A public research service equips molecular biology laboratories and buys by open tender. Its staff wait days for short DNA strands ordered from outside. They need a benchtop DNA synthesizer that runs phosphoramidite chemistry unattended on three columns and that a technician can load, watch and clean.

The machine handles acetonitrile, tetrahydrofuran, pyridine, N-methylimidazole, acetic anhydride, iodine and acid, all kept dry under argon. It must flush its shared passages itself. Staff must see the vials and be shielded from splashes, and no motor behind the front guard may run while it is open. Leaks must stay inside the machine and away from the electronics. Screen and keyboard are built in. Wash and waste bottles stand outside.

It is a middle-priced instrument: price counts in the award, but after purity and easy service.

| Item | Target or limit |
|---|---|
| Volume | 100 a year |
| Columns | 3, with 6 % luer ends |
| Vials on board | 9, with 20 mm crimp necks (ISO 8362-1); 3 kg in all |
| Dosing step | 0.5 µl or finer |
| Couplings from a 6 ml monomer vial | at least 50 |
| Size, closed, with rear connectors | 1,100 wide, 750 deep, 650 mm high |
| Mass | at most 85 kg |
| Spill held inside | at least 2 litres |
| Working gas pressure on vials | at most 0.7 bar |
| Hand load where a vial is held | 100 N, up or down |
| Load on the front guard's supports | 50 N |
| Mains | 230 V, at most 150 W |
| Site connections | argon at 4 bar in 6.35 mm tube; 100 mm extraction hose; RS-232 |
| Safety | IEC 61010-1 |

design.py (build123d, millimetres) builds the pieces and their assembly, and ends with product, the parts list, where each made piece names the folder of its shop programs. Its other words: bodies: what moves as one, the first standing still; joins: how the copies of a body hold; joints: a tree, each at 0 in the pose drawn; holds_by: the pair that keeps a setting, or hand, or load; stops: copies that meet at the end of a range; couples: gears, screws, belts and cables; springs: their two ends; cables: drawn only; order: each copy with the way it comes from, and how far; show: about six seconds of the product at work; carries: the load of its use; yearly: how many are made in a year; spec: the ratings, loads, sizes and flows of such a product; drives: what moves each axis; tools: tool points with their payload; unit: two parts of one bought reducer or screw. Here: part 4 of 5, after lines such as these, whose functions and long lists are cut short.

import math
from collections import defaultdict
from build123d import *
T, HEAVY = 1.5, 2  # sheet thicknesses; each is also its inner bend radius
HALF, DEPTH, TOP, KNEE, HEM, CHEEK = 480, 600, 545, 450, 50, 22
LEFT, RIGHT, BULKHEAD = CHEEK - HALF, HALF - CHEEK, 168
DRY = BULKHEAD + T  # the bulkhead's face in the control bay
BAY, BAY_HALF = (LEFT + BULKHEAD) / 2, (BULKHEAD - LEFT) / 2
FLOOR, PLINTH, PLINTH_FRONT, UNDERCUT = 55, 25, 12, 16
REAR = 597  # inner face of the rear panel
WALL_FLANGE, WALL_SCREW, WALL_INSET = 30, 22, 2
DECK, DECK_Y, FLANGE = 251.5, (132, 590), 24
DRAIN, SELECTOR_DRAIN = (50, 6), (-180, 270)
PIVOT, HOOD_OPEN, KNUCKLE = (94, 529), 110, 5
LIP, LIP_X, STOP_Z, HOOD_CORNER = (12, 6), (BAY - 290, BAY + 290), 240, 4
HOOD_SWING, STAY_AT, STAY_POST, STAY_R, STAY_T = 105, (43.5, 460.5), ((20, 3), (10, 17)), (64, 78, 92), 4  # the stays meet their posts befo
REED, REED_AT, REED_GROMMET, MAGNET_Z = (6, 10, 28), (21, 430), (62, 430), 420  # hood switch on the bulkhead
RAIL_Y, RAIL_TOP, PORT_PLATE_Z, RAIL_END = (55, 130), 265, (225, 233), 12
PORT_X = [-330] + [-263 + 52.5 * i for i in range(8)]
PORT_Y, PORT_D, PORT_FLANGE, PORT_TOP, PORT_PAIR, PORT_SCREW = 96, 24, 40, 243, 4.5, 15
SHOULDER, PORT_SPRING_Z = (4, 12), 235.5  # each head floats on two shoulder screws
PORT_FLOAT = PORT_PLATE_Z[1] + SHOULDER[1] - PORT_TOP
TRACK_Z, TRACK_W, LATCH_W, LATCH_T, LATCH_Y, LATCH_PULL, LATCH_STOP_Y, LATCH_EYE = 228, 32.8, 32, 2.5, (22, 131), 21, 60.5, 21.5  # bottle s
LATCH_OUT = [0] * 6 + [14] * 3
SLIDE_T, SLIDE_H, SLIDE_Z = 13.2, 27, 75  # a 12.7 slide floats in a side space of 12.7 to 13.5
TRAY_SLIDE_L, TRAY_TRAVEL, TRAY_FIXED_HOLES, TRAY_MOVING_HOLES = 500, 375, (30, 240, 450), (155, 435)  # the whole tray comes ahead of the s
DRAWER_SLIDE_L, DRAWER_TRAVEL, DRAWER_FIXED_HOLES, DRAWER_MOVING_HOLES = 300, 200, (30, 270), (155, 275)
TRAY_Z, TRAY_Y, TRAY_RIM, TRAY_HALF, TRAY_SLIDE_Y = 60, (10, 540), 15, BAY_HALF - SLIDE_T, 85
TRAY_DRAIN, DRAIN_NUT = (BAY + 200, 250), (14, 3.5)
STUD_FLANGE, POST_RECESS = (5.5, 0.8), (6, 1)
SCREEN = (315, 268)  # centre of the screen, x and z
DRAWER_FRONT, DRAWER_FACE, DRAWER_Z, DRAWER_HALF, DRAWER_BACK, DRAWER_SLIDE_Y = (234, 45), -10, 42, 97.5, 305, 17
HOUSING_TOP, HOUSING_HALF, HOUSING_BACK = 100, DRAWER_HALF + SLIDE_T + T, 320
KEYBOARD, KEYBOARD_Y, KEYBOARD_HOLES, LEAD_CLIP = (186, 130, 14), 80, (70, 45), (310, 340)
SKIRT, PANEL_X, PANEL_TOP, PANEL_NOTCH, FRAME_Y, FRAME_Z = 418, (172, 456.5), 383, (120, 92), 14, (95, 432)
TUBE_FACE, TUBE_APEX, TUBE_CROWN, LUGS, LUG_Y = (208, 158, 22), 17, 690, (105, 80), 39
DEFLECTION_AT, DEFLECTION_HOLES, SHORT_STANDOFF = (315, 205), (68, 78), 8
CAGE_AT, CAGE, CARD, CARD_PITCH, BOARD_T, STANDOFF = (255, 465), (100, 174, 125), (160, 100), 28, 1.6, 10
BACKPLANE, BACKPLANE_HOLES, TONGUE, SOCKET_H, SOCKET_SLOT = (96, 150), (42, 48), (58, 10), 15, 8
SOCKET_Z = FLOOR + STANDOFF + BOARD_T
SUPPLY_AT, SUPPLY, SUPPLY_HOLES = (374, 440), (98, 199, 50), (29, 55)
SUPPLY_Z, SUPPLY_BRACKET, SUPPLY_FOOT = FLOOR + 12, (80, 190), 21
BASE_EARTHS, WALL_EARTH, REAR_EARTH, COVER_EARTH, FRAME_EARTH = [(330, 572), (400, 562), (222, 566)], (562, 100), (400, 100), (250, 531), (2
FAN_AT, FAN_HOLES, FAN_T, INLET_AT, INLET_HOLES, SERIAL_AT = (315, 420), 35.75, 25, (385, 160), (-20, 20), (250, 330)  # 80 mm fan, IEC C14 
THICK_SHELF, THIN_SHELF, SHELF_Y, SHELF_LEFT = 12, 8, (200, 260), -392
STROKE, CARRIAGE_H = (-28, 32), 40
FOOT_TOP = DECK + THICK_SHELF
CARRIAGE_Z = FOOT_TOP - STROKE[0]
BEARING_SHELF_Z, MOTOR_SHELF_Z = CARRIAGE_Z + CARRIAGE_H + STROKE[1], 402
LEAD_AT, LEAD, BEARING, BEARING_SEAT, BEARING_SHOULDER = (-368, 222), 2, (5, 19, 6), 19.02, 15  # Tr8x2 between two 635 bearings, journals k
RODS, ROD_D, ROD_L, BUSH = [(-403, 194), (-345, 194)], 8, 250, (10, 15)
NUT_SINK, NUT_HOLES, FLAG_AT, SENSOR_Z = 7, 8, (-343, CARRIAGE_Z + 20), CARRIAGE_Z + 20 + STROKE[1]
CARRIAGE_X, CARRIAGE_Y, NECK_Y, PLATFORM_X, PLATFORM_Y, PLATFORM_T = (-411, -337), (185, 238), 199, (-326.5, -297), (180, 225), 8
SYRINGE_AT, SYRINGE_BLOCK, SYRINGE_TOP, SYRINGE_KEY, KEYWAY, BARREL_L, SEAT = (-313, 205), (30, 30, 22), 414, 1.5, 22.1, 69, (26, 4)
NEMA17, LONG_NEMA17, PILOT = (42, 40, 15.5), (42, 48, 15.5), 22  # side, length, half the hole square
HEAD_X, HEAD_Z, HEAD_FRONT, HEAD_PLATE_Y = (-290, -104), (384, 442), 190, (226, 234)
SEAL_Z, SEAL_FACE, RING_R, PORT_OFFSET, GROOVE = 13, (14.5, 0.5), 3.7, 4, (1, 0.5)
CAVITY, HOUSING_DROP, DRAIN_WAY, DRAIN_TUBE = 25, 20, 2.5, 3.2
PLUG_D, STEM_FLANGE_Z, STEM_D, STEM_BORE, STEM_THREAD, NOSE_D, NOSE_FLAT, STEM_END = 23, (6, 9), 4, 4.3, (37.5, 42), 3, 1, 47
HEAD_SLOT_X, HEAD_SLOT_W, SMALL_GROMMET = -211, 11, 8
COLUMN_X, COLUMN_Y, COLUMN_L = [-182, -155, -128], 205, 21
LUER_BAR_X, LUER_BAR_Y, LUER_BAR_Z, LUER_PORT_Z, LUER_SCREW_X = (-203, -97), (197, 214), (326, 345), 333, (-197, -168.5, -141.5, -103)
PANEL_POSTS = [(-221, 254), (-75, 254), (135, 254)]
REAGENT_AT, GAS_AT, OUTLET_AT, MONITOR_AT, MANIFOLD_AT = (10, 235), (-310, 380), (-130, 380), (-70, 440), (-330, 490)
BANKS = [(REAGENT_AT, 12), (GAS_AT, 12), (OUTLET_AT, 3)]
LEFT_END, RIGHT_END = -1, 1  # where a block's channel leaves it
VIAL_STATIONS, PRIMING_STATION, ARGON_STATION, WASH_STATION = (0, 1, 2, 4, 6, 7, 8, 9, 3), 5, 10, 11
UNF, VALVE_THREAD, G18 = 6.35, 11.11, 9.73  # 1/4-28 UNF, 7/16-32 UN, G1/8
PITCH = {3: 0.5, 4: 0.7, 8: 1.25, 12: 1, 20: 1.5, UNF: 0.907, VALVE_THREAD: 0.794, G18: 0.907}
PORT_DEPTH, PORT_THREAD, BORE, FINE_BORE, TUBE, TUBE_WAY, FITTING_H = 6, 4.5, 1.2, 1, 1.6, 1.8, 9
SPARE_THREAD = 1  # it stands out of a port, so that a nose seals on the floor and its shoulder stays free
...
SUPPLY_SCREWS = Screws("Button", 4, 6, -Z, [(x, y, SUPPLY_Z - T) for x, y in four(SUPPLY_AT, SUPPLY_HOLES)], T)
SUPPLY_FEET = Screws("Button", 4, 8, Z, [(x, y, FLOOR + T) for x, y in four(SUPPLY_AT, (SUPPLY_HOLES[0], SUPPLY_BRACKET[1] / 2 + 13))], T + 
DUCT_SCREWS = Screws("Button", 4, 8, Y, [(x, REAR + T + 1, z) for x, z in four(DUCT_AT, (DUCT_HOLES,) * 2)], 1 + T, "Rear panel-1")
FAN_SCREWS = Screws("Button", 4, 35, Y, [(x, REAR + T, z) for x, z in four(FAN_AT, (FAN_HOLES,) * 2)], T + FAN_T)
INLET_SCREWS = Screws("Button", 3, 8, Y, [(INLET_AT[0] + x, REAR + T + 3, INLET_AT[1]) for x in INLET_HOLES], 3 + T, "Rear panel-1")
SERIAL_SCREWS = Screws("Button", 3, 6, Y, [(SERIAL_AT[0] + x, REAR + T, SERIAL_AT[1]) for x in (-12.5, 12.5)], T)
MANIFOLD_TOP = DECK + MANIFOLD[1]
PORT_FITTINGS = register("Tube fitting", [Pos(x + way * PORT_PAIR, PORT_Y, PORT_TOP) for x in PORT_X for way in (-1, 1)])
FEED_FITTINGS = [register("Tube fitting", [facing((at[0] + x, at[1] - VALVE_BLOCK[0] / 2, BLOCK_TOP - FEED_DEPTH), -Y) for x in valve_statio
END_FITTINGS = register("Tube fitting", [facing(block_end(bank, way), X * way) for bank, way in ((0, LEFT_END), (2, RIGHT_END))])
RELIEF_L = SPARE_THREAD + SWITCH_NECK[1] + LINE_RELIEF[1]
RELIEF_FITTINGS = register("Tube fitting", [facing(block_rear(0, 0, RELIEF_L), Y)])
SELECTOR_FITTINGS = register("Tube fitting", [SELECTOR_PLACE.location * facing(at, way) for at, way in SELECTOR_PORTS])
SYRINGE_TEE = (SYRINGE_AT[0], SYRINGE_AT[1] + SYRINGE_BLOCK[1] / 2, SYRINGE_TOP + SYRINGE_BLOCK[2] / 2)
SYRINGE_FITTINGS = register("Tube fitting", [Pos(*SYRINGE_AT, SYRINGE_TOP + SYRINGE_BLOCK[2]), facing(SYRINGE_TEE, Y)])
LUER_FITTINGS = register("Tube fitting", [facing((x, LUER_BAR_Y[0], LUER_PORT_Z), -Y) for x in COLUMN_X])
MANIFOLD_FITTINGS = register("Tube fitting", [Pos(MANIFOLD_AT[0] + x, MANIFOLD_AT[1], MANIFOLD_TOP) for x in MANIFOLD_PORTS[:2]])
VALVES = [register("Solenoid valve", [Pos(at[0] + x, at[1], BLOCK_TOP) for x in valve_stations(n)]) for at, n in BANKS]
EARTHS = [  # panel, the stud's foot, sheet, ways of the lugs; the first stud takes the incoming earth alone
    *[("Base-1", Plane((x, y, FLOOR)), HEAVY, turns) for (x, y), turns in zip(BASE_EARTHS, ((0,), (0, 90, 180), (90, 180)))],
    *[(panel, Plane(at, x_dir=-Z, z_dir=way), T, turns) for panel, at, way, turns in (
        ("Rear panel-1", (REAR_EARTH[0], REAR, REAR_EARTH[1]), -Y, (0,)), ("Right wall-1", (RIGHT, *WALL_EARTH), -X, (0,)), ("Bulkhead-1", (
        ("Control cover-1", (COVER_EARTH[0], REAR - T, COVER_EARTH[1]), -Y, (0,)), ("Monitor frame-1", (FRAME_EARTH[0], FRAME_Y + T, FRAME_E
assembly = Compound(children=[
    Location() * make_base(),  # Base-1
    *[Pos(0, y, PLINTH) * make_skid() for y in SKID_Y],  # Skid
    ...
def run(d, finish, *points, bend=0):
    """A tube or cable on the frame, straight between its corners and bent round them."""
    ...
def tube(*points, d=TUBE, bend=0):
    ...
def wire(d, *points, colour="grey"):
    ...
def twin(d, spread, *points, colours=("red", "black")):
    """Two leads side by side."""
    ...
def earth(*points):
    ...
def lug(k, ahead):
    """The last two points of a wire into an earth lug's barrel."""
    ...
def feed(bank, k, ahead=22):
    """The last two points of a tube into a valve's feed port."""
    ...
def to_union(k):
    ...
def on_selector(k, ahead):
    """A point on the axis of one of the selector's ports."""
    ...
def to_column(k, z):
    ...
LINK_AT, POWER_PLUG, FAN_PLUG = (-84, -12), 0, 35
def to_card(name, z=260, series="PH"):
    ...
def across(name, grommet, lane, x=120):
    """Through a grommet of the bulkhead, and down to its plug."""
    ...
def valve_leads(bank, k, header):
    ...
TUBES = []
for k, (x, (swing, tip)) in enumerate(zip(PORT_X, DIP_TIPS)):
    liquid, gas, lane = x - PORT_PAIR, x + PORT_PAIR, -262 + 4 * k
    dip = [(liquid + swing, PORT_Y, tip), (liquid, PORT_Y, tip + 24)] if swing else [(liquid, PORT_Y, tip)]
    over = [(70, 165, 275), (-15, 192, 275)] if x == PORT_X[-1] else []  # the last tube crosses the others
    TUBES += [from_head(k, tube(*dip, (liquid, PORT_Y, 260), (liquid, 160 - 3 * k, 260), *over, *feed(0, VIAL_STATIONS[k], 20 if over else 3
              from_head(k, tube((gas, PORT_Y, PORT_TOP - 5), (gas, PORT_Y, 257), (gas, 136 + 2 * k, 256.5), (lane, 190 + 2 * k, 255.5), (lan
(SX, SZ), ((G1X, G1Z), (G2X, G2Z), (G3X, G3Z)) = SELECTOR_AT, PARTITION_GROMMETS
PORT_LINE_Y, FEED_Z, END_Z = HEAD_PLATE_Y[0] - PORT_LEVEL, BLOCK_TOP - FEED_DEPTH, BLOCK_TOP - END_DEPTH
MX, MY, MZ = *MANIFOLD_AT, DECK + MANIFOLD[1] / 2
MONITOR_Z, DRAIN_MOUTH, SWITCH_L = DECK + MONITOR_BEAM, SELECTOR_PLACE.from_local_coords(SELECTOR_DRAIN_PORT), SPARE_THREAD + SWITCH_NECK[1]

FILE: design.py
# One line runs from the reagent block past the syringe's mouth to the selector's common port; the selector leads it to a column, or at 0 degrees to waste.
# So wash and argon flow through all of it, and wash fills it again after each argon flush. The syringe draws with the selector shut between two ports,
# and doses with the block's valves shut, at 3 mm/s (50 microlitres a second).
# Its first five tubes have the narrow LINE_BORE. From a monomer's seat to the syringe it holds 35 to 97 microlitres, and about 50 from there to a column.
# A coupling fills it with activator, draws 100 microlitres of monomer and draws activator after them: no monomer stays behind, and a 6 ml vial gives 60 couplings.
TUBES += [
    tube(block_end(0, LEFT_END, -5), block_end(0, LEFT_END, 20), (-282, 240, 368), (SYRINGE_AT[0], 238, SYRINGE_TEE[2]), (SYRINGE_AT[0], SYRINGE_TEE[1] - 5, SYRINGE_TEE[2])),  # reagents to the syringe
    tube(on_selector(0, -5), on_selector(0, 19), (-292, PORT_LINE_Y, 452), (*SYRINGE_AT, 452), (*SYRINGE_AT, SYRINGE_TOP + 17)),  # syringe to the selector
    *[tube(on_selector(k + 2, -5), on_selector(k + 2, 20), *to_column(k, on_selector(k + 2, 0).Z)) for k in (0, 1)],
    tube(on_selector(4, -5), on_selector(4, 18), (HEAD_SLOT_X, PORT_LINE_Y, 452), (HEAD_SLOT_X, PORT_LINE_Y, 433), *to_column(2, 433), bend=9),
    tube(on_selector(1, -5), on_selector(1, 17), (-194, 220, 387), (-194, 227, 277), (-186, 330, 273), (-186, 430, 285), *to_union(2)),  # bypass to waste
    tube(DRAIN_MOUTH + Z * 5, DRAIN_MOUTH - Z * 21, (-201, 222, 370), (-201, 222, 284), (-201, SELECTOR_DRAIN[1], 270), (-201, SELECTOR_DRAIN[1], DECK - 4), d=DRAIN_TUBE),  # the selector's drain, through the deck
    tube((COLUMN_X[0], 202, LUER_PORT_Z), (COLUMN_X[0], 177, LUER_PORT_Z), (-192, 160, 310), (-168, 135, 285), (-128, 137, 287), (-116, 164, 314), (-140, 180, 327), (-178, 192, 312), (-178, 200, 273), (-178, 310, 273), *feed(2, 0), bend=24),
    tube((COLUMN_X[1], 202, LUER_PORT_Z), (COLUMN_X[1], 178, LUER_PORT_Z), (-162, 190, 305), (-155, 200, 273), (-155, 310, 273), *feed(2, 1)),
    tube((COLUMN_X[2], 202, LUER_PORT_Z), (COLUMN_X[2], 178, LUER_PORT_Z), (-100, 184, 326), (-104, 192, 305), (-132, 200, 273), (-132, 310, 273), *feed(2, 2), bend=9),
    tube(block_end(2, RIGHT_END, -5), (MONITOR_AT[0], OUTLET_AT[1], END_Z), (MONITOR_AT[0], 410, MONITOR_Z), (MONITOR_AT[0], 480, MONITOR_Z), *to_union(3)),  # through the monitor to waste
    tube(*feed(0, PRIMING_STATION, 18)[::-1], (-10, 207, 277), (-88, 207, 277), (-88, 305, 274), (-20, 350, 274), *to_union(4)),  # priming waste
    tube(block_rear(0, 0, RELIEF_L - 5), block_rear(0, 0, 200), *to_union(5)),  # from the line's relief valve
    tube(*feed(0, WASH_STATION, 18)[::-1], (100, 207, 277), (118, 207, 277), (118, 285, 274), (118, 440, 274), *to_union(6)),  # wash solvent
    tube((MX + MANIFOLD_PORTS[1], MY, MANIFOLD_TOP - 5), (MX + MANIFOLD_PORTS[1], MY, G3Z), (G3X, 420, G3Z), (G3X, 270, G3Z), (-448, 195, 340), (-430, 160, 280), (-380, 150, 260), (-325, 155, 262), (-270, 178, 281),
         (-215, 180, 279), (50, 180, 279), *feed(0, ARGON_STATION, 24), bend=30),  # argon flush, round the front of the tower
    run(7, "grey rubber", (-294, 112, 256), (-294, 140, 257), (-284, 222, 338), (-258, 272, 268), (-258, 305, 268), (FUME_AT[0], 322, 282), (FUME_AT[0], 400, 300), (FUME_AT[0], 540, FUME_AT[1]), (FUME_AT[0], REAR - 20, FUME_AT[1])),  # fumes from the rail
    tube(*feed(1, 0, 18)[::-1], (-422, 350, 290), (-422, 420, 290), (MX + MANIFOLD_PORTS[0], MY - 20, 322), (MX + MANIFOLD_PORTS[0], MY, 322), (MX + MANIFOLD_PORTS[0], MY, MANIFOLD_TOP - 5)),  # argon to the bottles
    tube(*feed(1, 11, 18)[::-1], (-192, 350, FEED_Z), (-192, 440, FEED_Z), *to_union(1)),  # vent, at the far end: argon sweeps the block after it
    tube(*feed(1, 1, 28)[::-1], (-434, 340, 290), (-434, 450, 290), (-430, 526, 290), (-230, 526, 290), *to_union(0)),  # pressure for the wash bottle
    tube((ARGON_AT[0], REAR - 50, ARGON_AT[1]), (ARGON_AT[0], 520, ARGON_AT[1]), (ARGON_AT[0], 520, REGULATOR_AT[1]), (ARGON_AT[0], REAR + T - 30, REGULATOR_AT[1]), (REGULATOR_AT[0] - 22, REAR + T - 30, REGULATOR_AT[1]), d=3.2),
    tube((REGULATOR_AT[0] + 22, REAR + T - 30, REGULATOR_AT[1]), (-290, REAR + T - 30, REGULATOR_AT[1]), (-290, 505, 360), (-420, MY, 340), (-420, MY, MZ), (MX - 60, MY, MZ), d=3.2),
    tube((MX + 60, MY, MZ), (-240, MY, MZ), (GAUGE_AT[0], 545, GAUGE_AT[1]), (GAUGE_AT[0], REAR - 14, GAUGE_AT[1]), d=3.2),
]

PAIR = (0, 0.7, 0)
LINK_Z, TERMINAL = VALVE_BOARD_Z + LINK_AT[1], (SUPPLY_AT[1] + 88, SUPPLY_Z + SUPPLY[2] + 10)
BOARD_FACE, BACKPLANE_EDGE, ENCODER_Z = DEFLECTION_Z + BOARD_T, CAGE_AT[0] + BACKPLANE[0] / 2, MOTOR_SHELF_Z + THIN_SHELF + NEMA17[1] + 4
WIRES = [
    *[lead for bank, first in enumerate((2, 0, 12)) for k in range(BANKS[bank][1]) for lead in valve_leads(bank, k, first + k)],
    wire(5, (G1X + 4, LEAD_AT[1] + NEMA17[0] / 2, G1Z + 3), (G1X + 4, 336, G1Z + 3), *across("lift", 0, (-4, 4))),
    wire(2.5, (LEAD_AT[0], LEAD_AT[1] + 17, ENCODER_Z), (LEAD_AT[0], 256, ENCODER_Z), (LEAD_AT[0], 256, G1Z + 3), (LEAD_AT[0], LEAD_AT[1] + NEMA17[0] / 2, G1Z + 3)),  # encoders to their motors' plugs
    wire(2.5, (SX + 17, 286, SZ), (SX + 34, 286, SZ), (SX + 34, 258, SZ), (SX + LONG_NEMA17[0] / 2, 258, SZ)),
    wire(2.5, (FLAG_AT[0], 262, SENSOR_Z), (FLAG_AT[0], 276, SENSOR_Z), (G1X - 3, 276, SENSOR_Z), (G1X - 3, 276, G1Z - 4), (G1X - 3, 344, G1Z - 4), *across("home", 0, (4, 4))),
    wire(4, (SX + LONG_NEMA17[0] / 2, 250, SZ + 6), (-160, 250, SZ + 6), (-160, 250, G2Z + 4), (G2X - 3, 255, G2Z + 4), (G2X - 3, 336, G2Z + 4), (-60, 336, 416), *across("selector", 0, (-4, -4))),
    wire(4, (VALVE_BOARD_X[0] + LINK_AT[0], VALVE_BOARD_Y[0] - 2, LINK_Z), (VALVE_BOARD_X[0] + LINK_AT[0], 266, LINK_Z), (G2X + 3, 266, G2Z - 4), (G2X + 3, 344, G2Z - 4), *across("front valves", 0, (4, -4))),
    wire(4, (VALVE_BOARD_X[1] - LINK_AT[0], VALVE_BOARD_Y[1] + 2, LINK_Z), (VALVE_BOARD_X[1] - LINK_AT[0], 345, LINK_Z), (-180, 376, 424), *across("rear valves", 1, (-4, 4))),
    *twin(1.2, PAIR, (MX + MANIFOLD_PORTS[2], MY, MANIFOLD_TOP + 27), (MX + MANIFOLD_PORTS[2], MY, 424), *across("supply switch", 1, (4, 4))),
    *twin(1.2, (0.6, 0.6, 0), block_rear(1, 0, SWITCH_L), block_rear(1, 0, SWITCH_L + 10), block_rear(1, 0, SWITCH_L + 10) + Z * 145, (0, 376, 416), *across("bottle switch", 1, (-4, -4))),
    *twin(1.2, (0.6, 0.6, 0), block_rear(0, 1, SWITCH_L), block_rear(0, 1, 70), (83, 380, 395), *across("line switch", 1, (0, 1), 130)),
    *twin(1.2, (0, 0.5, 0.5), (BULKHEAD - 3, REED_AT[0] + REED[1] / 2, REED_AT[1]), (BULKHEAD - 3, 36, REED_AT[1]), (BULKHEAD - 12, 48, REED_AT[1]), (BULKHEAD - 12, *REED_GROMMET), (205, *REED_GROMMET), (205, 300, 445), *to_card("hood", 400, "XH")),
    *twin(1.2, PAIR, (MONITOR_AT[0] - 16, MONITOR_AT[1], MONITOR_Z), (MONITOR_AT[0] - 32, MONITOR_AT[1], MONITOR_Z), (MONITOR_AT[0] - 32, MONITOR_AT[1], 410), *across("lamp", 1, (1, -5))),
    *twin(1.2, PAIR, (MONITOR_AT[0] + 16, MONITOR_AT[1], MONITOR_Z), (MONITOR_AT[0] + 32, MONITOR_AT[1], MONITOR_Z), (MONITOR_AT[0] + 32, MONITOR_AT[1], 400), *across("photodiode", 1, (5, -2))),
    wire(2.5, (INLET_AT[0] - 7, REAR - 43.5, INLET_AT[1] + 10), (INLET_AT[0] - 7, TERMINAL[0], INLET_AT[1] + 10), (INLET_AT[0] - 7, *TERMINAL), colour="brown"),
    wire(2.5, (INLET_AT[0] + 7, REAR - 43.5, INLET_AT[1] + 10), (INLET_AT[0] + 7, TERMINAL[0], INLET_AT[1] + 10), (INLET_AT[0] + 7, *TERMINAL), colour="blue"),
    earth((INLET_AT[0], REAR - 43.5, INLET_AT[1] - 15), (INLET_AT[0], 543, INLET_AT[1] - 15), (INLET_AT[0], 545, 120), (372, BASE_EARTHS[0][1], 90), *lug(0, 28)),  # from the inlet
    earth(*lug(1, 30)[::-1], (RIGHT - 3, WALL_EARTH[0], 64), *lug(7, 8)),  # right wall
    earth(*lug(2, 12)[::-1], (REAR_EARTH[0], REAR - 3, 70), *lug(6, 6)),  # rear panel
    earth(*lug(3, 22)[::-1], (364, BASE_EARTHS[1][1], 142), (364, TERMINAL[0], 147), (364, *TERMINAL)),  # supply
    earth(*lug(4, 10)[::-1], (BASE_EARTHS[2][0], 590, 400), (BASE_EARTHS[2][0], 500, 440), (COVER_EARTH[0], 500, 490), *lug(10, 28)),  # cover, with slack to lift it off
    earth(*lug(5, 26)[::-1], (DRY + 3, WALL_EARTH[0], 66), *lug(8, 8)),  # bulkhead
    earth(*lug(9, 400)[::-1], (FRAME_EARTH[0], 60, 112), *lug(11, 30)),  # monitor frame
    wire(5, (345, *TERMINAL), (345, TERMINAL[0], 152), (321, CAGE_AT[1] + POWER_PLUG, 152), (321, CAGE_AT[1] + POWER_PLUG, SOCKET_Z + 5), (BACKPLANE_EDGE - 1, CAGE_AT[1] + POWER_PLUG, SOCKET_Z + 5), colour="black"),
    *twin(1.2, (0.5, 0, 0.5), (FAN_AT[0] - 25, REAR - 25, FAN_AT[1] - 36), (FAN_AT[0] - 25, 555, FAN_AT[1] - 36), (315, CAGE_AT[1] + FAN_PLUG, 220), (315, CAGE_AT[1] + FAN_PLUG, SOCKET_Z + 3), (BACKPLANE_EDGE - 1, CAGE_AT[1] + FAN_PLUG, SOCKET_Z + 3)),
    wire(3.5, (SERIAL_AT[0], REAR + T - 12, SERIAL_AT[1]), (SERIAL_AT[0], 540, SERIAL_AT[1]), *to_card("serial")),
    wire(4, (DEFLECTION_AT[0] + 15, DEFLECTION_AT[1] + 83, BOARD_FACE + 4), (DEFLECTION_AT[0] + 15, 335, BOARD_FACE + 4), (330, 335, 215), *to_card("monitor", 215)),
    wire(3, (SCREEN[0], 190, BOARD_FACE), (SCREEN[0], 190, SCREEN[1] - 28.5), colour="yellow"),  # yoke
    wire(3, (SCREEN[0], 270.8, BOARD_FACE), (SCREEN[0], 270.8, SCREEN[1] - 22), colour="blue"),  # heater and grids
    wire(3, (363, 200, BOARD_FACE + 50), (363, 200, 200), (428, 150, SCREEN[1]), (428, 100, SCREEN[1]), (SCREEN[0] + 90, 100, SCREEN[1]), colour="red"),  # anode
    wire(1.5, (SCREEN[0] + 94, LUG_Y + T, SCREEN[1] - 83), (SCREEN[0] + 94, 80, SCREEN[1] - 83), (370, 135, 135), (370, 135, BOARD_FACE), colour="black"),  # earth braid
]
KEYBOARD_LEAD = wire(3.5, (310, 280, 80), (310, 300, 80), (LEAD_CLIP[0], 322, FLOOR + 4), (LEAD_CLIP[0], 362, FLOOR + 4), (LEAD_CLIP[0], 362, 230), *to_card("keyboard", 230), colour="black")
KEYBOARD_LEAD["through"][:0] = [["drawer", [250, KEYBOARD_Y + KEYBOARD[1] / 2, 68], [0, 1, 0]], ["drawer", [250, 260, 68], [0, 1, 0]], ["drawer", [280, 260, 72], [0, -1, 0]],
                                ["drawer", [280, 180, 76], [0, -1, 0]], ["drawer", [310, 180, 80], [0, 1, 0]]]  # its slack lies in the drawer

# ---------------------------------------------------------------- order of assembly
def named(piece, count, first=1):
    return [f"{piece}-{k}" for k in range(first, first + count)]


def put(what, way=None, travel=40, **more):
    step = {"put": [what] if isinstance(what, str) else list(what), **more}
    return step if way is None else {**step, "from": [round(c, 4) for c in way], "travel": travel}


def group(name, *steps):
    return {"group": name, "steps": list(steps)}


ROWS, BOTTLE_SLIDES, PORT_HEADS, PORT_SPRINGS = [], named("Bottle slide", len(PORT_X)), named("Port head", len(PORT_X)), named("Port spring", 2 * len(PORT_X))


def drive(*rows, room=2):
    ROWS.extend(rows)
    return [put(row.copies, row.out, row.length + room) for row in rows]


def press(*rows):
    return [put(row.inserts, row.way, getattr(row, "rise", 2) + 2) for row in rows]


def bank_steps(k, block_name, cradle_name, *fitted):
    """fitted: the steps for what is screwed into the block's end and back."""
    return [group(f"bank {k + 1}", put(cradle_name), put(block_name, Z), *drive(BANK_SCREWS[k]), put(VALVES[k], Z, 12), put(FEED_FITTINGS[k], -Y, 10), *fitted), put(f"@bank {k + 1}", Z, 80)]


def earth_steps(panel):
    """Its studs are pressed in; then come washer, lugs and nut."""
    steps, first = [], 1
    for k, (name, foot, _, turns) in enumerate(EARTHS, 1):
        if name == panel:
            steps += [put(f"Earth stud-{k}", -foot.z_dir, 15), *[put(copy, foot.z_dir, 15) for copy in (f"Toothed washer-{k}", *named("Earth lug", len(turns), first), f"Earth nut-{k}")]]
        first += len(turns)
    return steps


def slide_pair(kind, k):
    return [f"{kind} channel-{k}", f"{kind} runner-{k}"]


def tray_slide_steps(wall):
    return [put(slide_pair("Tray", wall + 1), (X, -X)[wall]), *drive(TRAY_RUNNER_SCREWS[wall])] if wall < 2 else []


ORDER = [
    put("Base-1"), *press(WALL_FEET, CAGE_SCREWS, HOUSING_SCREWS, SUPPLY_FEET), *earth_steps("Base-1"),
    *[step for k in (0, 1) for step in (group(f"skid {k + 1}", put(f"Skid-{k + 1}"), put(named("Weld nut", 2, 2 * k + 1), Z)), put(f"@skid {k + 1}", -Z))],
    put(named("Foot", 4), -Z, 15),
    group("housing", put("Drawer housing-1"), *press(DEFLECTION_SCREWS)), put("@housing", Z), *drive(HOUSING_SCREWS, room=HOUSING_TOP - FLOOR),
    group("drawer", put("Drawer tray-1"), put("Drawer front-1", -Y), put(slide_pair("Slide", 1), -X), put(slide_pair("Slide", 2), X), *drive(*DRAWER_SCREWS), put("Keyboard-1", Z), *drive(KEYBOARD_SCREWS)),
    put("@drawer", -Y, 340), *drive(*DRAWER_RUNNER_SCREWS), put("Deflection board-1", Z), *drive(DEFLECTION_SCREWS),
    *[step for k, (name, way) in enumerate(zip(WALLS, (-X, Z, X)))
      for step in (group(f"wall {k + 1}", put(name), *press(REAR_SCREWS[k]), *earth_steps(name), *tray_slide_steps(k)), put(f"@wall {k + 1}", way))],
    *drive(WALL_FEET), put(named("Deck ledge", 2), Z), *drive(*DECK_LEDGE_SCREWS),
    group("spill tray", put("Spill tray-1"), put("Tray side-1", -X), put("Tray side-2", X), put(named("Weld stud", 2), Z), put("Drain nut-1", -Z),
          put(named("Tray post", 2), Z), put("Drain plug-1", Z), put("Drip tray-1", Z)), put("@spill tray", -Y, 600), *drive(*TRAY_SCREWS, room=30),
    group("supply", put("Supply bracket-1"), put("Power supply-1", Z), *drive(SUPPLY_SCREWS)), put("@supply", Z, 500), *drive(SUPPLY_FEET), put("Cable clip-1", Z),
    group("cage", put("Card cage-1"), *press(BACKPLANE_SCREWS)), put("@cage", Z, 500), *drive(CAGE_SCREWS),
    group("backplane", put("Backplane-1"), put(named("Card socket", 3), Z)), put("@backplane", Z, 130), *drive(BACKPLANE_SCREWS),
    put(named("Card guide", 2), Z, 110), *drive(*GUIDE_SCREWS), put(["Motor card-1", "Processor card-1", "Video card-1"], Z, 120), put(named("Card retainer", 2), Z), *drive(RETAINER_SCREWS),

    group("deck", put("Deck-1"), put("Deck back-1", Y),
          group("splash wall", put("Splash wall-1"), *press(SPLASH_SCREWS)), put("@splash wall", -Z), *drive(SPLASH_SCREWS),
          group("pump", put("Tower foot-1"), put(["Outer ring-1", "Inner ring-1"], Z), put("Cover post-1", Z), *drive(COVER_POST_SCREW), put(named("Guide rod", 2), Z),
                group("carriage", put("Carriage-1"), put(named("Bush", 2), -Z, 20), put(named("Bush", 2, 3), Z, 20), put("Home flag-1", Y, 12), put(["Lead screw-1", "Lead nut-1"], Z, 80), *drive(NUT_SCREWS)), put("@carriage", Z, 260),
                group("bearing shelf", put("Bearing shelf-1"), put("Wave spring-1", -Z), put(["Outer ring-2", "Inner ring-2"], -Z)), put("@bearing shelf", Z, 150), put("Coupling-1", Z, 140),
                group("lift motor", put("Motor shelf-1"), put(["Lift stator-1", "Lift rotor-1", "Lift encoder-1"], Z), *drive(LIFT_MOTOR_SCREWS)), put("@lift motor", Z, 130),
                group("spine", put("Tower spine-1"), put("Home sensor-1", -X), *drive(SENSOR_SCREWS)), put("@spine", Y, 90),
                put("Tower top-1", Z), put(named("Dowel", len(DOWELS)), X, 18), *drive(*SPINE_ROWS, ROD_TOP_SCREWS),
                put("Tower cover-1", -Y, 120), *drive(TOWER_COVER_SCREWS), put("Plunger seat-1", X),
                group("syringe", put("Syringe block-1"), put(["Syringe barrel-1", "Syringe plunger-1"], -Z), put(SYRINGE_FITTINGS[0], Z, 10), put(SYRINGE_FITTINGS[1], Y, 10)), put("@syringe", X), *drive(SYRINGE_BLOCK_SCREWS, PLUNGER_SCREW)),
          put("@pump", Z), *drive(TOWER_SCREWS),
          *bank_steps(0, "Valve block-1", "Valve cradle-1", put(END_FITTINGS[0], -X, 10), put(["Line switch-1", "Line relief-1"], Y, 10), put(RELIEF_FITTINGS, Y, 10)),
          *bank_steps(1, "Valve block-2", "Valve cradle-2", put("Port plug-1", -X, 10), put(["Pressure switch-2", "Port plug-2"], Y, 10)),
          *bank_steps(2, "Outlet block-1", "Outlet cradle-1", put(END_FITTINGS[1], X, 10)), *drive(CRADLE_SCREWS),
          group("monitor cell", put("Monitor cell-1"), put("Monitor lamp-1", -X), put("Photodiode-1", X)), put("@monitor cell", Z), *drive(MONITOR_SCREWS),
          group("manifold", put("Gas manifold-1"), put("Push-in fitting-1", -X), put("Push-in fitting-2", X), put(MANIFOLD_FITTINGS + ["Relief valve-1", "Pressure switch-1"], Z)), put("@manifold", Z), *drive(MANIFOLD_SCREWS),
          put(named("Panel post", len(PANEL_POSTS)), Z), *drive(PANEL_POST_SCREWS),
          group("column stand", put("Column bracket-1"), *press(LUER_BAR_SCREWS, BRACKET_SCREWS), put("Luer bar-1", -Y), *drive(LUER_BAR_SCREWS), put(LUER_FITTINGS, -Y), put(named("Lower luer", 3), Z),
                put(named("Column", 3), Z), put(named("Upper luer", 3), Z)), put("@column stand", Z), *drive(BRACKET_SCREWS),
          group("head", put("Head plate-1"), put(["Selector stator-1", "Selector rotor-1", "Selector encoder-1"], Y), *drive(SELECTOR_MOTOR_SCREWS),
                put("Drive hub-1", -Y), put("Hub screw-1", Z, 12),
                group("selector housing", put("Selector housing-1"), put(named("Selector dowel", 2), -Y, 20), put("Drain fitting-1", -Z, 10)), put("@selector housing", -Y),
                group("selector", put("Plug stem-1"), put(named("Drive pin", 2), Y, 12), put("Selector plug-1", -Y, 45), put("Selector body-1", -Y, 45), put(["Thrust seat-1", "Thrust runner-1"], -Y),
                      put("Plug spring-1", -Y), put("Spring nut-1", -Y), put("Selector knob-1", -Y), put("Knob screw-1", Z, 10)), put("@selector", -Y), *drive(SELECTOR_SCREWS),
                put(SELECTOR_FITTINGS[0], -X, 10), put(SELECTOR_FITTINGS[1], -Z, 10), put(SELECTOR_FITTINGS[2:4], X, 10), put(SELECTOR_FITTINGS[4], Z, 10),
                put(named("Head post", 2), Y), *drive(HEAD_FRONT_SCREWS), put("Cross bar-1", Y), *drive(HEAD_REAR_SCREWS)),
          put("@head", Y, 110), *drive(BAR_LEFT_SCREWS), put("Head cover-1", -Y, 70), *drive(HEAD_COVER_SCREWS)),
    put("@deck", path=[[-1, 0, 0], [0, 0, 500]]), *drive(BAR_RIGHT_SCREWS, DECK_SCREWS),
    group("partition", put("Partition-1"), *press(PARTITION_SCREWS[0], *VALVE_BOARD_SCREWS), put(named("Partition stud", 2), -Y, 15), put(named("Grommet", 3), Y, 10),
          put("Valve board-1", -Y), put("Valve board-2", Y), *drive(*VALVE_BOARD_SCREWS)),
    put("@partition", path=[[1, 0, 0], [0, 25, 0], [0, 0, 300]]), *drive(PARTITION_SCREWS[0]),
    group("angle", put("Partition angle-1"), *press(PARTITION_SCREWS[1])), put("@angle", Y), *drive(PARTITION_SCREWS[1]), put(named("Partition nut", 2), Y),
    put(named("Grommet", 2, 4) + ["Small grommet-1"], X, 10),
    group("rail", put("Port plate-1"), put(PORT_HEADS, Z), put(PORT_SPRINGS, Z), *drive(PORT_SCREWS, room=7), *drive(LATCH_STOPS), put(named("Vial seal", 9), -Z),
          put(BOTTLE_SLIDES, -Z), put("Slide keeper-1", -Z), *drive(KEEPER_SCREWS),
          put(PORT_FITTINGS, Z, 10), put(named("Rail end", 2), Z), *drive(RAIL_END_SCREWS), group("rail cover", put("Rail cover-1"), *press(RAIL_LIP_SCREWS)), put("@rail cover", -Y, 90),
          *drive(RAIL_TOP_SCREWS, RAIL_LIP_SCREWS), put(named("Hood stop", 2), -Y, 12), put(named("Catch magnet", 2), -Y, 10)),
    put("@rail", -Y, 150), *drive(*RAIL_SCREWS), put("Sloping panel-1", -Y, 290), *drive(SLOPE_SCREWS),
    group("monitor", put("Monitor frame-1"), *press(*FRAME_SCREWS, BEZEL_SCREWS, TUBE_SCREWS), *earth_steps("Monitor frame-1"), put("Bezel-1", -Y), *drive(BEZEL_SCREWS),
          group("screen panel", put("Screen panel-1"), put(named("Panel bush", 4), Y)), put("@screen panel", -Y), *drive(PANEL_SCREWS),
          put(["Picture tube-1", "Rim band-1", "Yoke-1", "Neck board-1"], Y), *drive(TUBE_SCREWS)),
    put("@monitor", -Y, 300), *drive(*FRAME_SCREWS),
    put("Hood switch-1", -X), put("Stay post-1", X), put("Stay post-2", -X), *drive(*STAY_SCREWS),
    group("hood", put("Hood pane-1"), *[step for k in (1, 2) for step in (group(f"arm {k}", put(f"Hood arm-{k}"), put(f"Hood stay-{k}", Y)), put(f"@arm {k}", Y))], put("Hood magnet-1", Y), put("Hood bar-1", -Y), *drive(HOOD_BAR_SCREWS), put("Hood strip-1", -Y), put("Hood lip-1", Y), put("Hood lip-2", -Y), put("Hood apron-1", -Y),
          put(named("Strike plate", 2), Y), *drive(LIP_SCREWS), put(named("Hood knob", 2), -Y),
          put(named("Hinge leaf", 2) + named("Hinge flap", 2), Y), *drive(LEAF_SCREWS), put("Hinge beam-1", Z), *drive(HINGE_SCREWS)),
    put("@hood", path=[[0, 0, 30], [0, -140, 0]]), *drive(*BEAM_SCREWS),  # its stays come down behind their posts
    put(named("Ledge", 2), Z), *drive(*LEDGE_SCREWS),
    *[step for k, (name, way) in enumerate((("Left cheek-1", -X), ("Right cheek-1", X)))
      for step in (group(f"cheek {k + 1}", put(name), put(named("Cheek bush", 4, 4 * k + 1), -way)), put(f"@cheek {k + 1}", way), *drive(CHEEK_SCREWS[k], room=WALL_FLANGE + 10))],
    group("rear panel", put("Rear panel-1"), *press(INLET_SCREWS, DUCT_SCREWS), *earth_steps("Rear panel-1"), put("Duct spigot-1", Y), *drive(DUCT_SCREWS),
          put("Mains inlet-1", Y, 50), *drive(INLET_SCREWS), put(["Fan-1", "Serial socket-1", "Regulator-1"], -Y), *drive(FAN_SCREWS, SERIAL_SCREWS), put(named("Fan nut", 4), -Y, 12),
          put("Regulator nut-1", Y), put(named("Tube union", len(UNION_X)) + ["Argon inlet-1", "Gauge-1", "Fume union-1"], Y), put(named("Union nut", len(UNION_X) + 3), -Y, 25), put("Gas filter-1", -Y)),
    put("@rear panel", Y, 80), *drive(*REAR_SCREWS),  # its leads and tubes are joined from above, while both bays are open
    group("control cover", put("Control cover-1"), *press(COVER_SCREWS), *earth_steps("Control cover-1")), put("@control cover", path=[[0, -12, 0], [0, 0, 140]]), *drive(COVER_SCREWS),
    put("Top pane-1", Z), put(named("Pane washer", 2), Z), *drive(PANE_SCREWS),
    put("Loose block-1", path=[[0, 0, 20], [0, -150, 0]]),
]


# ---------------------------------------------------------------- product
def made(material, finish, *names, **more):
    return {name: {"folder": name.lower().replace(" ", "_"), "material": material, "finish": finish, **more} for name in names}


def bought(what, finish, material, grams, *threads, **more):
    return {"bought": what, "finish": finish, "material": material, "grams": grams, **({"threads": list(threads)} if threads else {}), **more}


def thread(male, d, start, end):
    return {"male": male, "d": d, "pitch": PITCH[d], "from": list(start), "to": list(end)}


def axial(male, d, z0, z1):
    return thread(male, d, (0, 0, z0), (0, 0, z1))


def tapped(d, spots, z0, z1):
    return [thread(False, d, (x, y, z0), (x, y, z1)) for x, y in spots]


def fastener(name):
    kind, size = name.rsplit(" ", 1)
    if kind == "Flange screw":
        d, length = map(int, size[1:].split("x"))
        return bought(f"flanged button head screw ISO 7380-2 {size}", "stainless steel", STAINLESS, round(0.3 + 0.045 * length, 1), axial(True, d, 0, -length))
    if kind == "Shoulder screw":
        return bought(f"slotted pan head screw with shoulder DIN 923 {size}", "stainless steel", "stainless steel 303", 1.9, axial(True, 3, -SHOULDER[1], -SHOULDER[1] - 4.5))
    standard = {"Button screw": "ISO7380", "Cap screw": "ISO4762", "Clinch nut": "CLINCH", "Standoff": "STANDOFF"}[kind]
    return {"bought": f"{standard} {size}", "finish": "stainless steel" if "screw" in kind else "zinc steel"}


def pairs(a, b, how):
    return [[one, other, how] for one, other in zip(a, [b] * len(a) if isinstance(b, str) else b)]


WHITE, GREY, DARK_GREY, BROWN = "#dcdedb paint", "#b4babd paint", "#62686c paint", "#8a4520"
STEEL, STAINLESS, ACID_PROOF, ALUMINIUM, LIGHT_SHEET = "steel DC01", "stainless steel 304", "stainless steel 316", "aluminium 6061-T6", "aluminium 5052-H32"
IN_PORT = axial(True, UNF, SPARE_THREAD, 0.2 - PORT_THREAD)
SLIDE = "telescopic ball slide 27 x 300, with end stops and hold-in detent"
TRAY_SLIDE = "telescopic ball slide 27 x 500, 375 travel, with end stops, hold-in detent and release lever"
LEAD_BEARING = "deep groove ball bearing 635-2Z, 5 x 19 x 6"
THRUST_BEARING = "thrust ball bearing F4-10M, 4 x 10 x 4, stainless"
HINGE = "friction torque hinge 2.5 N m with 110 degree stop"  # two hold 5 N m against the hood's 3.2; the shut pane springs back with 17 N at most, against 26 N of its catches
LIFT_STEPPER = "stepper motor NEMA 17, 1.8 degrees, 0.7 A 8 ohm, 0.3 N m, with optical encoder"
SELECTOR_STEPPER = "stepper motor NEMA 17, 1.8 degrees, 1 A 5.4 ohm, 0.5 N m, with optical encoder and index"
SCREW_SET = "lead screw Tr8x2 with machined ends and flanged bronze nut"
SYRINGE = "gas-tight glass syringe 1 ml, 60 mm stroke, 1/4-28"
CRT = "9 inch green picture tube with rim band, yoke and neck board"

PIECES = {
    **made(STEEL, WHITE, "Base", "Skid", "Left wall", "Bulkhead", "Right wall", "Left cheek", "Right cheek", "Control cover", "Monitor frame", "Screen panel", "Drawer tray", "Drawer front"),
    **made(ACID_PROOF, WHITE, "Spill tray", "Tray side", inside="stainless steel"),  # coated outside only
    **made(LIGHT_SHEET, WHITE, "Splash wall", "Rear panel"),
    **made(STEEL, GREY, "Rail cover", "Tower cover", "Head cover"),
    **made(LIGHT_SHEET, GREY, "Sloping panel"),
    **made(LIGHT_SHEET, DARK_GREY, "Partition", "Partition angle"),
    **made(STEEL, "black paint", "Column bracket"),
    **made(STEEL, "zinc steel", "Drawer housing", "Card cage", "Card retainer", "Supply bracket", "Strike plate"),
    **made("structural steel S355", BROWN + " paint", "Hood arm", "Hood stay"),
    **made(STAINLESS, "stainless steel", "Bottle slide", "Port spring"),
    **made(STAINLESS, DARK_GREY, "Slide keeper"),
    **made("acrylic", "clear", "Top pane", "Hood pane", "Hood lip", "Hood apron"),
    **made("rubber EPDM", BROWN + " rubber", "Hood strip"),
    **made("PA12", "black plastic", "Bezel"),
    **made("PP", "#b5b0a3 plastic", "Drip tray"),
    **made(ALUMINIUM, "black paint", "Hinge beam"),
    **made(ALUMINIUM, WHITE, "Hood bar"),
    **made(ALUMINIUM, "aluminium", "Ledge", "Deck ledge", "Port plate", "Tower foot", "Tower spine", "Bearing shelf", "Motor shelf", "Tower top", "Cover post", "Carriage", "Plunger seat", "Cross bar",
           "Head post", "Head plate", "Panel post", "Stay post", "Valve cradle", "Outlet cradle", "Gas manifold", "Monitor cell"),
    **made(ALUMINIUM, "aluminium", "Rail end", threads=[thread(False, 4, (0, RAIL_Y[0] + T, STOP_Z), (0, RAIL_Y[0] + T + 8, STOP_Z))]),
    **made(ALUMINIUM, "aluminium", "Hood stop", threads=[axial(True, 4, -1.5, -8)]),
    **made("stainless steel 303", "stainless steel", "Tray post", "Drive hub"),
    **made(ACID_PROOF, "stainless steel", "Deck", "Deck back", "Selector housing"),
    **made(ACID_PROOF, "stainless steel", "Plug stem", threads=[axial(True, STEM_D, *STEM_THREAD[::-1])]),
    **made("mild steel S235", "blackened steel", "Loose block"),
    **made("PCTFE", "#e8e8e4 plastic", "Port head", "Syringe block", "Valve block", "Outlet block"),
    **made("PTFE", "#e8e8e4 plastic", "Selector plug"),
    **made("PCTFE", "#8e9090 plastic", "Selector body", "Luer bar"),
    **made("acetal (POM)", "black plastic", "Selector knob", "Card guide"),
    **made("FR4", "green plastic", "Backplane", "Motor card", "Processor card", "Video card", "Valve board"),

    **{name: fastener(name) for name in PLACES if name not in ("Tube fitting", "Solenoid valve")},
    **{name: {"bought": size} for name, size in {"Pane washer": "NYLON M4", "Home flag": "ISO2338 3x24", "Dowel": "ISO2338 3x16", "Drive pin": "ISO2338 2.5x10", "Selector dowel": "ISO2338 3x20",
                                                  "Hub screw": "ISO4026 M3x8", "Knob screw": "ISO4026 M3x6", "Regulator nut": "ISO4035 M20x1.5", "Union nut": "ISO4035 M12x1", "Monitor lamp": "LED 5",
                                                  "Earth stud": "STUD M4x12", "Earth nut": "ISO4032 M4", "Partition stud": "STUD M4x12", "Partition nut": "ISO4032 M4",
                                                  "Fan nut": "ISO10511 M4", "Spring nut": "ISO4035 M4", "Hood magnet": "MAGNET 10x3"}.items()},
    "Hood knob": {"bought": "DIN466 M3", "finish": "stainless steel"},
    "Catch magnet": bought("NdFeB pot magnet 8 x 4.5 with M3 stud, 13 N", "zinc steel", "mild steel S235", 2, axial(True, 3, 0, -6)),
    "Weld stud": bought("weld stud ISO 13918 PT M4x8, A4", "stainless steel", ACID_PROOF, 0.9, axial(True, 4, STUD_FLANGE[1], 8)),
    "Drain nut": bought("pipe lock nut G1/8, 14 x 3.5, A4", "stainless steel", ACID_PROOF, 2.7, axial(False, G18, 0, DRAIN_NUT[1])),
    "Drain plug": bought("knurled screw plug G1/8 with sealing collar", "white plastic", "PTFE", 5, axial(True, G18, 0, -HEAVY - DRAIN_NUT[1])),
    "Duct spigot": bought("flanged duct spigot for 100 mm hose", "zinc steel", "galvanised steel DX51D", 125),
    "Toothed washer": bought("toothed lock washer DIN 6797 A4.3", "zinc steel", "spring steel", 0.2),
    "Fume union": bought("bulkhead hose barb M12x1 for 5 mm bore", "white plastic", "PP", 4, axial(True, 12, 0, -12)),
    # Perfluoroelastomer bears the vials' acetonitrile, THF, pyridine, N-methylimidazole and acetic anhydride; the soft grade seals under the port springs
    "Vial seal": {"bought": "ORING 15x2.5", "material": "rubber FFKM 60 Shore A"},
    "Hood switch": bought("reed switch, normally open, self-adhesive, 5 V", "#b4babd plastic", "ABS", 3),
    "Cable clip": bought("self-adhesive cable clip for 3.5 mm", "white plastic", "PA6", 1),
    "Small grommet": bought("cable grommet 8 x 5", "black rubber", "rubber EPDM", 0.3),
    "Weld nut": bought("weld nut DIN 929 M8", "steel", "mild steel S235", 6, axial(False, 8, 0, 6.5)),
    "Foot": bought("rubber machine foot 42 x 25 with M8 stud", "black rubber", "rubber NR", 50, axial(True, 8, PLINTH, PLINTH + 12)),
    "Cheek bush": bought("weld bush M4 x 19", "steel", "mild steel S235", 10, axial(False, 4, CHEEK - 2 * T, CHEEK - 2 * T - 10)),
    "Panel bush": bought("weld bush M4 x 12.5", "steel", "mild steel S235", 7, axial(False, 4, FRAME_Y - T, FRAME_Y - T - 10)),
    "Grommet": bought("cable grommet 25 x 19", "black rubber", "rubber EPDM", 3),
    "Hinge leaf": bought(HINGE, "blackened steel", STAINLESS, 16),
    "Hinge flap": bought(HINGE, "blackened steel", STAINLESS, 12),
    "Tray channel": bought(TRAY_SLIDE, "blackened steel", STEEL, 250, *[thread(False, 4, (0, y, 0), (2.5, y, 0)) for y in TRAY_FIXED_HOLES]),
    "Tray runner": bought(TRAY_SLIDE, "blackened steel", STEEL, 185, *[thread(False, 4, (SLIDE_T, y, 0), (SLIDE_T - 2.5, y, 0)) for y in TRAY_MOVING_HOLES]),
    "Slide channel": bought(SLIDE, "blackened steel", STEEL, 150, *[thread(False, 4, (0, y, 0), (2.5, y, 0)) for y in DRAWER_FIXED_HOLES]),
    "Slide runner": bought(SLIDE, "blackened steel", STEEL, 110, *[thread(False, 4, (SLIDE_T, y, 0), (SLIDE_T - 2.5, y, 0)) for y in DRAWER_MOVING_HOLES]),
    "Keyboard": bought("compact keyboard 5 V, 61 keys", "#c9c6ba plastic", "ABS", 300, *tapped(3, four((0, 0), KEYBOARD_HOLES), 0, 8)),
    "Guide rod": bought("hardened ground shaft 8 h6 x 250, one end tapped M4", "steel", "stainless steel 420", 97, axial(False, 4, ROD_L, ROD_L - 12)),
    "Outer ring": bought(LEAD_BEARING, "steel", "bearing steel 100Cr6", 6),
    "Inner ring": bought(LEAD_BEARING, "steel", "bearing steel 100Cr6", 2.5),
    "Wave spring": bought("bearing preload wave spring for a 19 mm bore, 3.05 high when free, 53 N at 1.6", "stainless steel", "stainless spring steel 301", 0.2),
    "Thrust seat": bought(THRUST_BEARING, "stainless steel", "stainless steel 420", 0.6),
    "Thrust runner": bought(THRUST_BEARING, "stainless steel", "stainless steel 420", 0.9),
    # Its nut is turned 3 1/4 turns from the first touch, and locked with adhesive.
    "Plug spring": bought("stack of ten disc springs DIN 2093 10 x 4.2 x 0.4, 7 long when free, 190 N at 4.75", "stainless steel", "stainless spring steel 301", 2),
    "Bush": bought("wrapped plain bush ISO 3547, 8 x 10 x 15, PTFE-lined", "tin", STEEL, 3),
    "Home sensor": bought("fork light barrier 5 V, 5 mm slot", "black plastic", "PC", 4),
    "Lead screw": bought(SCREW_SET, "stainless steel", STAINLESS, 42),
    "Lead nut": bought(SCREW_SET, "brass", "phosphor bronze", 12),
    "Coupling": bought("clamp beam coupling 19 x 25, bores 5 and 5", "aluminium", ALUMINIUM, 15),
    "Lift stator": bought(LIFT_STEPPER, "black paint", "electrical steel M400-50A", 220, *tapped(3, four((0, 0), (NEMA17[2],) * 2), 0, -5)),
    "Lift rotor": bought(LIFT_STEPPER, "steel", "steel C45", 70),
    "Lift encoder": bought(LIFT_STEPPER, "black plastic", "PC", 12),

    "Selector stator": bought(SELECTOR_STEPPER, "#8d9194 paint", "electrical steel M400-50A", 280, *tapped(3, four((0, 0), (LONG_NEMA17[2],) * 2), 0, -5)),
    "Selector rotor": bought(SELECTOR_STEPPER, "steel", "steel C45", 90),
    "Selector encoder": bought(SELECTOR_STEPPER, "black plastic", "PC", 12),
    "Syringe barrel": bought(SYRINGE, "clear", "glass", 9, axial(True, UNF, -SPARE_THREAD, PORT_THREAD - 0.2)),
    "Syringe plunger": bought(SYRINGE, "stainless steel", ACID_PROOF, 13, axial(False, 3, 0, 6)),
    "Lower luer": bought("adapter, male luer (ISO 80369-7) to 1/4-28", "white plastic", "ETFE", 1.5, IN_PORT),
    "Column": bought("synthesis column 0.2 micromole, female luer ends", "#e6e6e0 plastic", "PP", 1),
    "Upper luer": bought("male luer (ISO 80369-7) for 1.6 mm tube", "#a3202a plastic", "PP", 1),
    "Solenoid valve": bought("inert manifold solenoid valve, normally closed, 24 V 2 W, 7/16-32", "stainless steel", ACID_PROOF, 14, axial(True, VALVE_THREAD, 0, -3.4)),
    "Tube fitting": bought("flangeless tube nut with ferrule, 1/4-28 for 1.6 mm tube", "#b9b6ac plastic", "PEEK", 0.7, axial(True, UNF, 2, 0.2 - PORT_THREAD)),  # the ferrules are ETFE
    "Drain fitting": bought("flangeless tube nut with ferrule, 1/4-28 for 3.2 mm tube", "#b9b6ac plastic", "PEEK", 0.7, axial(True, UNF, 2, 0.2 - PORT_THREAD)),
    "Photodiode": bought("photodiode, 5 mm, for 470 nm", "clear", "PC", 0.3),
    "Push-in fitting": bought("push-in fitting G1/8 for 3.2 mm tube", "brass", "brass C360", 9, axial(True, G18, 0, -6)),
    "Relief valve": bought("relief valve G1/8, 1 bar", "brass", "brass C360", 28, axial(True, G18, 0, -5)),
    "Pressure switch": bought("pressure switch 0.3 bar, 5 V, 1/4-28", "stainless steel", ACID_PROOF, 20, IN_PORT),
    "Line switch": bought("flush-diaphragm pressure switch 1.2 bar, 5 V, 1/4-28", "stainless steel", ACID_PROOF, 20, IN_PORT),
    "Line relief": bought("inert relief valve 1.4 bar, seat in its 1/4-28 nose", "#c8b890 plastic", "PEEK", 5, IN_PORT, axial(False, UNF, RELIEF_L, RELIEF_L - PORT_THREAD)),
    "Port plug": bought("plug 1/4-28", "#b9b6ac plastic", "ETFE", 0.7, axial(True, UNF, 2, 0.2 - PORT_THREAD)),
    "Tube union": bought("bulkhead union M12x1 with nuts for 1.6 mm tube", "#c8b890 plastic", "PEEK", 5, axial(True, 12, 0, -12)),
    "Argon inlet": bought("bulkhead compression fitting 6.35 mm, M12x1, G1/8", "brass", "brass C360", 32, axial(True, 12, 0, -12), axial(True, G18, -12, -20)),
    "Gas filter": bought("in-line gas filter 10 micron, G1/8", "stainless steel", ACID_PROOF, 55, axial(False, G18, 0, 8)),
    "Regulator": bought("panel pressure regulator, 7 bar to 0.1-0.7 bar", "aluminium", ALUMINIUM, 170, axial(True, 20, -T, 14 - T)),
    "Gauge": bought("panel pressure gauge 40, 0 to 1 bar", "black paint", "brass C360", 60, axial(True, 12, 0, -12)),
    "Picture tube": bought(CRT, "#7fa688 paint", "glass", 1700),
    "Rim band": bought(CRT, "zinc steel", STEEL, 110),
    "Yoke": bought(CRT, "copper", "copper", 260),
    "Neck board": bought(CRT, "green plastic", "FR4", 20),
    "Deflection board": bought("monitor deflection board with flyback, 12 V 15 W", "#7a4a2a plastic", "FR4", 520),
    "Card socket": bought("card edge connector 2 x 22, pitch 2.54, with polarising key", "black plastic", "PBT-GF30", 9),
    "Power supply": bought("enclosed power supply 230 V to 24 V 6.5 A, 150 W", "aluminium", "aluminium 5052-H32", 850, *tapped(4, four((0, 0), SUPPLY_HOLES), 0, 6)),
    "Fan": bought("fan 80 x 25, 24 V 1.5 W", "black plastic", "PBT-GF30", 80),
    "Mains inlet": bought("mains inlet IEC C14 230 V with filter, 3.15 A fuse and two-pole switch", "black plastic", "PA6 V0", 110),
    "Serial socket": bought("RS-232 socket DE-9", "zinc steel", STEEL, 8, *tapped(3, [(-12.5, 0), (12.5, 0)], -T, -T - 5)),
    "Earth lug": bought("ring terminal M4, 1.5 mm2", "tin", "copper", 1),
}

product = {
    "name": "Three-column DNA synthesizer",
    "yearly": 100,
    "pieces": PIECES,
    "bodies": {
        "frame": ["Base-1"],
        "hood": ["Hood pane-1", "Hood bar-1", "Hood strip-1", "Hood apron-1", "Hood magnet-1", *named("Hood lip", 2), *named("Hood stay", 2), *named("Strike plate", 2), *named("Hood arm", 2), *named("Hinge flap", 2), *named("Hood knob", 2), *LEAF_SCREWS.copies, *HOOD_BAR_SCREWS.copies, *LIP_SCREWS.copies],
        "tray": ["Spill tray-1", "Drip tray-1", "Loose block-1", "Drain nut-1", "Drain plug-1", *named("Tray side", 2), *named("Weld stud", 2), *named("Tray post", 2), *named("Tray runner", 2), *TRAY_SCREWS[0].copies, *TRAY_SCREWS[1].copies],
        "drawer": ["Drawer tray-1", "Drawer front-1", "Keyboard-1", *named("Slide runner", 2), *KEYBOARD_SCREWS.copies, *DRAWER_SCREWS[0].copies, *DRAWER_SCREWS[1].copies],
        "carriage": ["Carriage-1", "Lead nut-1", "Home flag-1", "Plunger seat-1", "Syringe plunger-1", *named("Bush", 4), *NUT_SCREWS.copies, *PLUNGER_SCREW.copies],
        "lead screw": ["Lead screw-1", "Coupling-1", "Lift rotor-1", *named("Inner ring", 2)],
        "plug": ["Selector rotor-1", "Drive hub-1", "Hub screw-1", "Plug stem-1", *named("Drive pin", 2), "Selector plug-1", "Thrust runner-1", "Plug spring-1", "Spring nut-1",
                 "Selector knob-1", "Knob screw-1"],  # the pins slide in the hub as the seal wears
        **{f"bottle slide {k}": [copy] for k, copy in enumerate(BOTTLE_SLIDES, 1)},
        **{f"port head {k}": [copy, f"Vial seal-{k}", *PORT_FITTINGS[2 * k - 2:2 * k]] for k, copy in enumerate(PORT_HEADS, 1)},
    },
    "joins": [
        *[[insert, row.carrier, "press"] for row in ROWS for insert in row.inserts],
        # Spot welds, and projection welds under nuts and bushes
        *pairs(named("Skid", 2), "Base-1", "weld"), *pairs(named("Weld nut", 4), ["Skid-1"] * 2 + ["Skid-2"] * 2, "weld"), ["Drawer front-1", "Drawer tray-1", "weld"],
        *pairs(named("Cheek bush", 8), ["Left cheek-1"] * 4 + ["Right cheek-1"] * 4, "weld"), *pairs(named("Panel bush", 4), "Screen panel-1", "weld"),
        *pairs(named("Tray side", 2) + ["Drain nut-1"], "Spill tray-1", "weld"), ["Deck back-1", "Deck-1", "weld"],  # continuous TIG seams, tested for leaks
        *pairs(named("Weld stud", 2), "Spill tray-1", "weld"),
        *pairs(named("Hood stay", 2), named("Hood arm", 2), "weld"),  # fillets on both sides
        ["Hood lip-2", "Hood pane-1", "glue"], ["Hood apron-1", "Hood lip-2", "glue"],  # acrylic cement
        # Thin double-sided acrylic tape
        *pairs(named("Hood arm", 2), "Hood pane-1", "glue"), ["Hood strip-1", "Hood bar-1", "glue"],
        ["Hood switch-1", "Bulkhead-1", "glue"], ["Cable clip-1", "Base-1", "glue"],
        ["Hood magnet-1", "Hood arm-2", "glue"], *pairs(["Monitor lamp-1", "Photodiode-1"], "Monitor cell-1", "glue"),  # these three with epoxy
        *pairs(named("Bush", 4), "Carriage-1", "press"), ["Home flag-1", "Carriage-1", "press"], *pairs(named("Earth stud", len(EARTHS)), [panel for panel, *_ in EARTHS], "press"),
        *pairs(named("Dowel", 4), ["Tower foot-1", "Bearing shelf-1", "Motor shelf-1", "Tower top-1"], "press"), *pairs(named("Inner ring", 2), "Lead screw-1", "press"),
        *pairs(named("Drive pin", 2), "Plug stem-1", "press"), *pairs(named("Selector dowel", 2), "Selector housing-1", "press"), *pairs(named("Partition stud", 2), "Partition-1", "press"),
        *pairs(named("Vial seal", 9), PORT_HEADS, "press"),  # the ring is 0.8 larger than the dovetail's mouth
        ["Coupling-1", "Lead screw-1", "clamp"], ["Coupling-1", "Lift rotor-1", "clamp"],
        ["Yoke-1", "Picture tube-1", "glue"],
        *pairs(named("Column", 3), named("Lower luer", 3), "press"), *pairs(named("Upper luer", 3), named("Column", 3), "press"),
        *pairs(named("Card socket", 3), "Backplane-1", "solder"),
        *pairs(named("Grommet", 5), ["Partition-1"] * 3 + ["Bulkhead-1"] * 2, "snap"), ["Small grommet-1", "Bulkhead-1", "snap"],
        ["Drip tray-1", "Spill tray-1", "rests"], ["Loose block-1", "Drip tray-1", "rests"],
    ],
    "joints": [
        {"name": "hood", "type": "hinge", "on": "frame", "moves": "hood", "at": [BAY, *PIVOT], "axis": [-1, 0, 0], "range": [0, HOOD_SWING], "holds_by": ["Hinge leaf-1", "Hinge flap-1"]},
        {"name": "tray", "type": "slide", "on": "frame", "moves": "tray", "at": [BAY, TRAY_SLIDE_Y, SLIDE_Z], "axis": [0, -1, 0], "range": [0, TRAY_TRAVEL]},
        {"name": "drawer", "type": "slide", "on": "frame", "moves": "drawer", "at": [SCREEN[0], DRAWER_SLIDE_Y, SLIDE_Z], "axis": [0, -1, 0], "range": [0, DRAWER_TRAVEL]},
        {"name": "lift", "type": "slide", "on": "frame", "moves": "carriage", "at": [*LEAD_AT, CARRIAGE_Z], "axis": [0, 0, 1], "range": list(STROKE)},
        {"name": "lead screw", "type": "hinge", "on": "frame", "moves": "lead screw", "at": [*LEAD_AT, FOOT_TOP], "axis": [0, 0, 1]},
        {"name": "selector", "type": "hinge", "on": "frame", "moves": "plug", "at": [SX, HEAD_PLATE_Y[0] - SEAL_Z, SZ], "axis": [0, -1, 0], "range": [0, 270]},
        *[{"name": f"bottle slide {k}", "type": "slide", "on": "frame", "moves": f"bottle slide {k}", "at": [x, PORT_Y, PORT_PLATE_Z[0] + LATCH_T / 2], "axis": [0, -1, 0], "range": [-out, LATCH_PULL - out]}
          for k, (x, out) in enumerate(zip(PORT_X, LATCH_OUT), 1)],
        *[{"name": f"port head {k}", "type": "slide", "on": "frame", "moves": f"port head {k}", "at": [x, PORT_Y, PORT_PLATE_Z[1]], "axis": [0, 0, 1], "range": [0, PORT_FLOAT]} for k, x in enumerate(PORT_X, 1)],
    ],
    "stops": [
        {"joint": "hood", "at": 0, "between": ["Strike plate-1", "Catch magnet-1"]}, {"joint": "hood", "at": HOOD_SWING, "between": ["Hood stay-1", "Stay post-1"]},
        *[{"joint": joint, "at": at, "between": slide_pair(kind, 1)[::-1]} for joint, kind, travel in (("tray", "Tray", TRAY_TRAVEL), ("drawer", "Slide", DRAWER_TRAVEL)) for at in (0, travel)],
        {"joint": "lift", "at": STROKE[0], "between": ["Carriage-1", "Tower foot-1"]}, {"joint": "lift", "at": STROKE[1], "between": ["Carriage-1", "Bearing shelf-1"]},
        *[{"joint": f"bottle slide {k}", "at": at - out, "between": [slide, stop]} for k, (slide, stop, out) in enumerate(zip(BOTTLE_SLIDES, LATCH_STOPS.copies, LATCH_OUT), 1) for at in (0, LATCH_PULL)],
        *[{"joint": f"port head {k}", "at": at, "between": [head, stop]} for k, (head, screw) in enumerate(zip(PORT_HEADS, PORT_SCREWS.copies[::2]), 1) for at, stop in ((0, "Port plate-1"), (PORT_FLOAT, screw))],
    ],
    "springs": [{"copy": copy, "from": [f"port head {k // 2 + 1}", [p.X, p.Y, PORT_SPRING_Z]], "to": ["frame", list(p)]} for k, (copy, p) in enumerate(zip(PORT_SPRINGS, PORT_SCREWS.points))],
    "couples": [{"follows": "lead screw", "drive": "lift", "ratio": -360 / LEAD, "between": ["Lead screw-1", "Lead nut-1"], "unit": True}],
    "drives": [
        {"joint": "lift", "by": ["Lift stator-1", "Lift rotor-1"], "rated": 150, "peak": 280, "speed": 15, "brake": False},  # 2 mm lead at 30 %: 0.3 N m give 280 N, and 0.2 N m at 450 rpm 190 N
        {"joint": "selector", "by": ["Selector stator-1", "Selector rotor-1"], "rated": 0.35, "peak": 0.5, "speed": 180, "brake": False},  # direct: 0.5 N m holding, 0.35 in microsteps
    ],
    "tools": [{"on": "Syringe plunger-1", "at": [*SYRINGE_AT, CARRIAGE_Z + PLATFORM_T + SEAT[1]], "payload_kg": 3}],
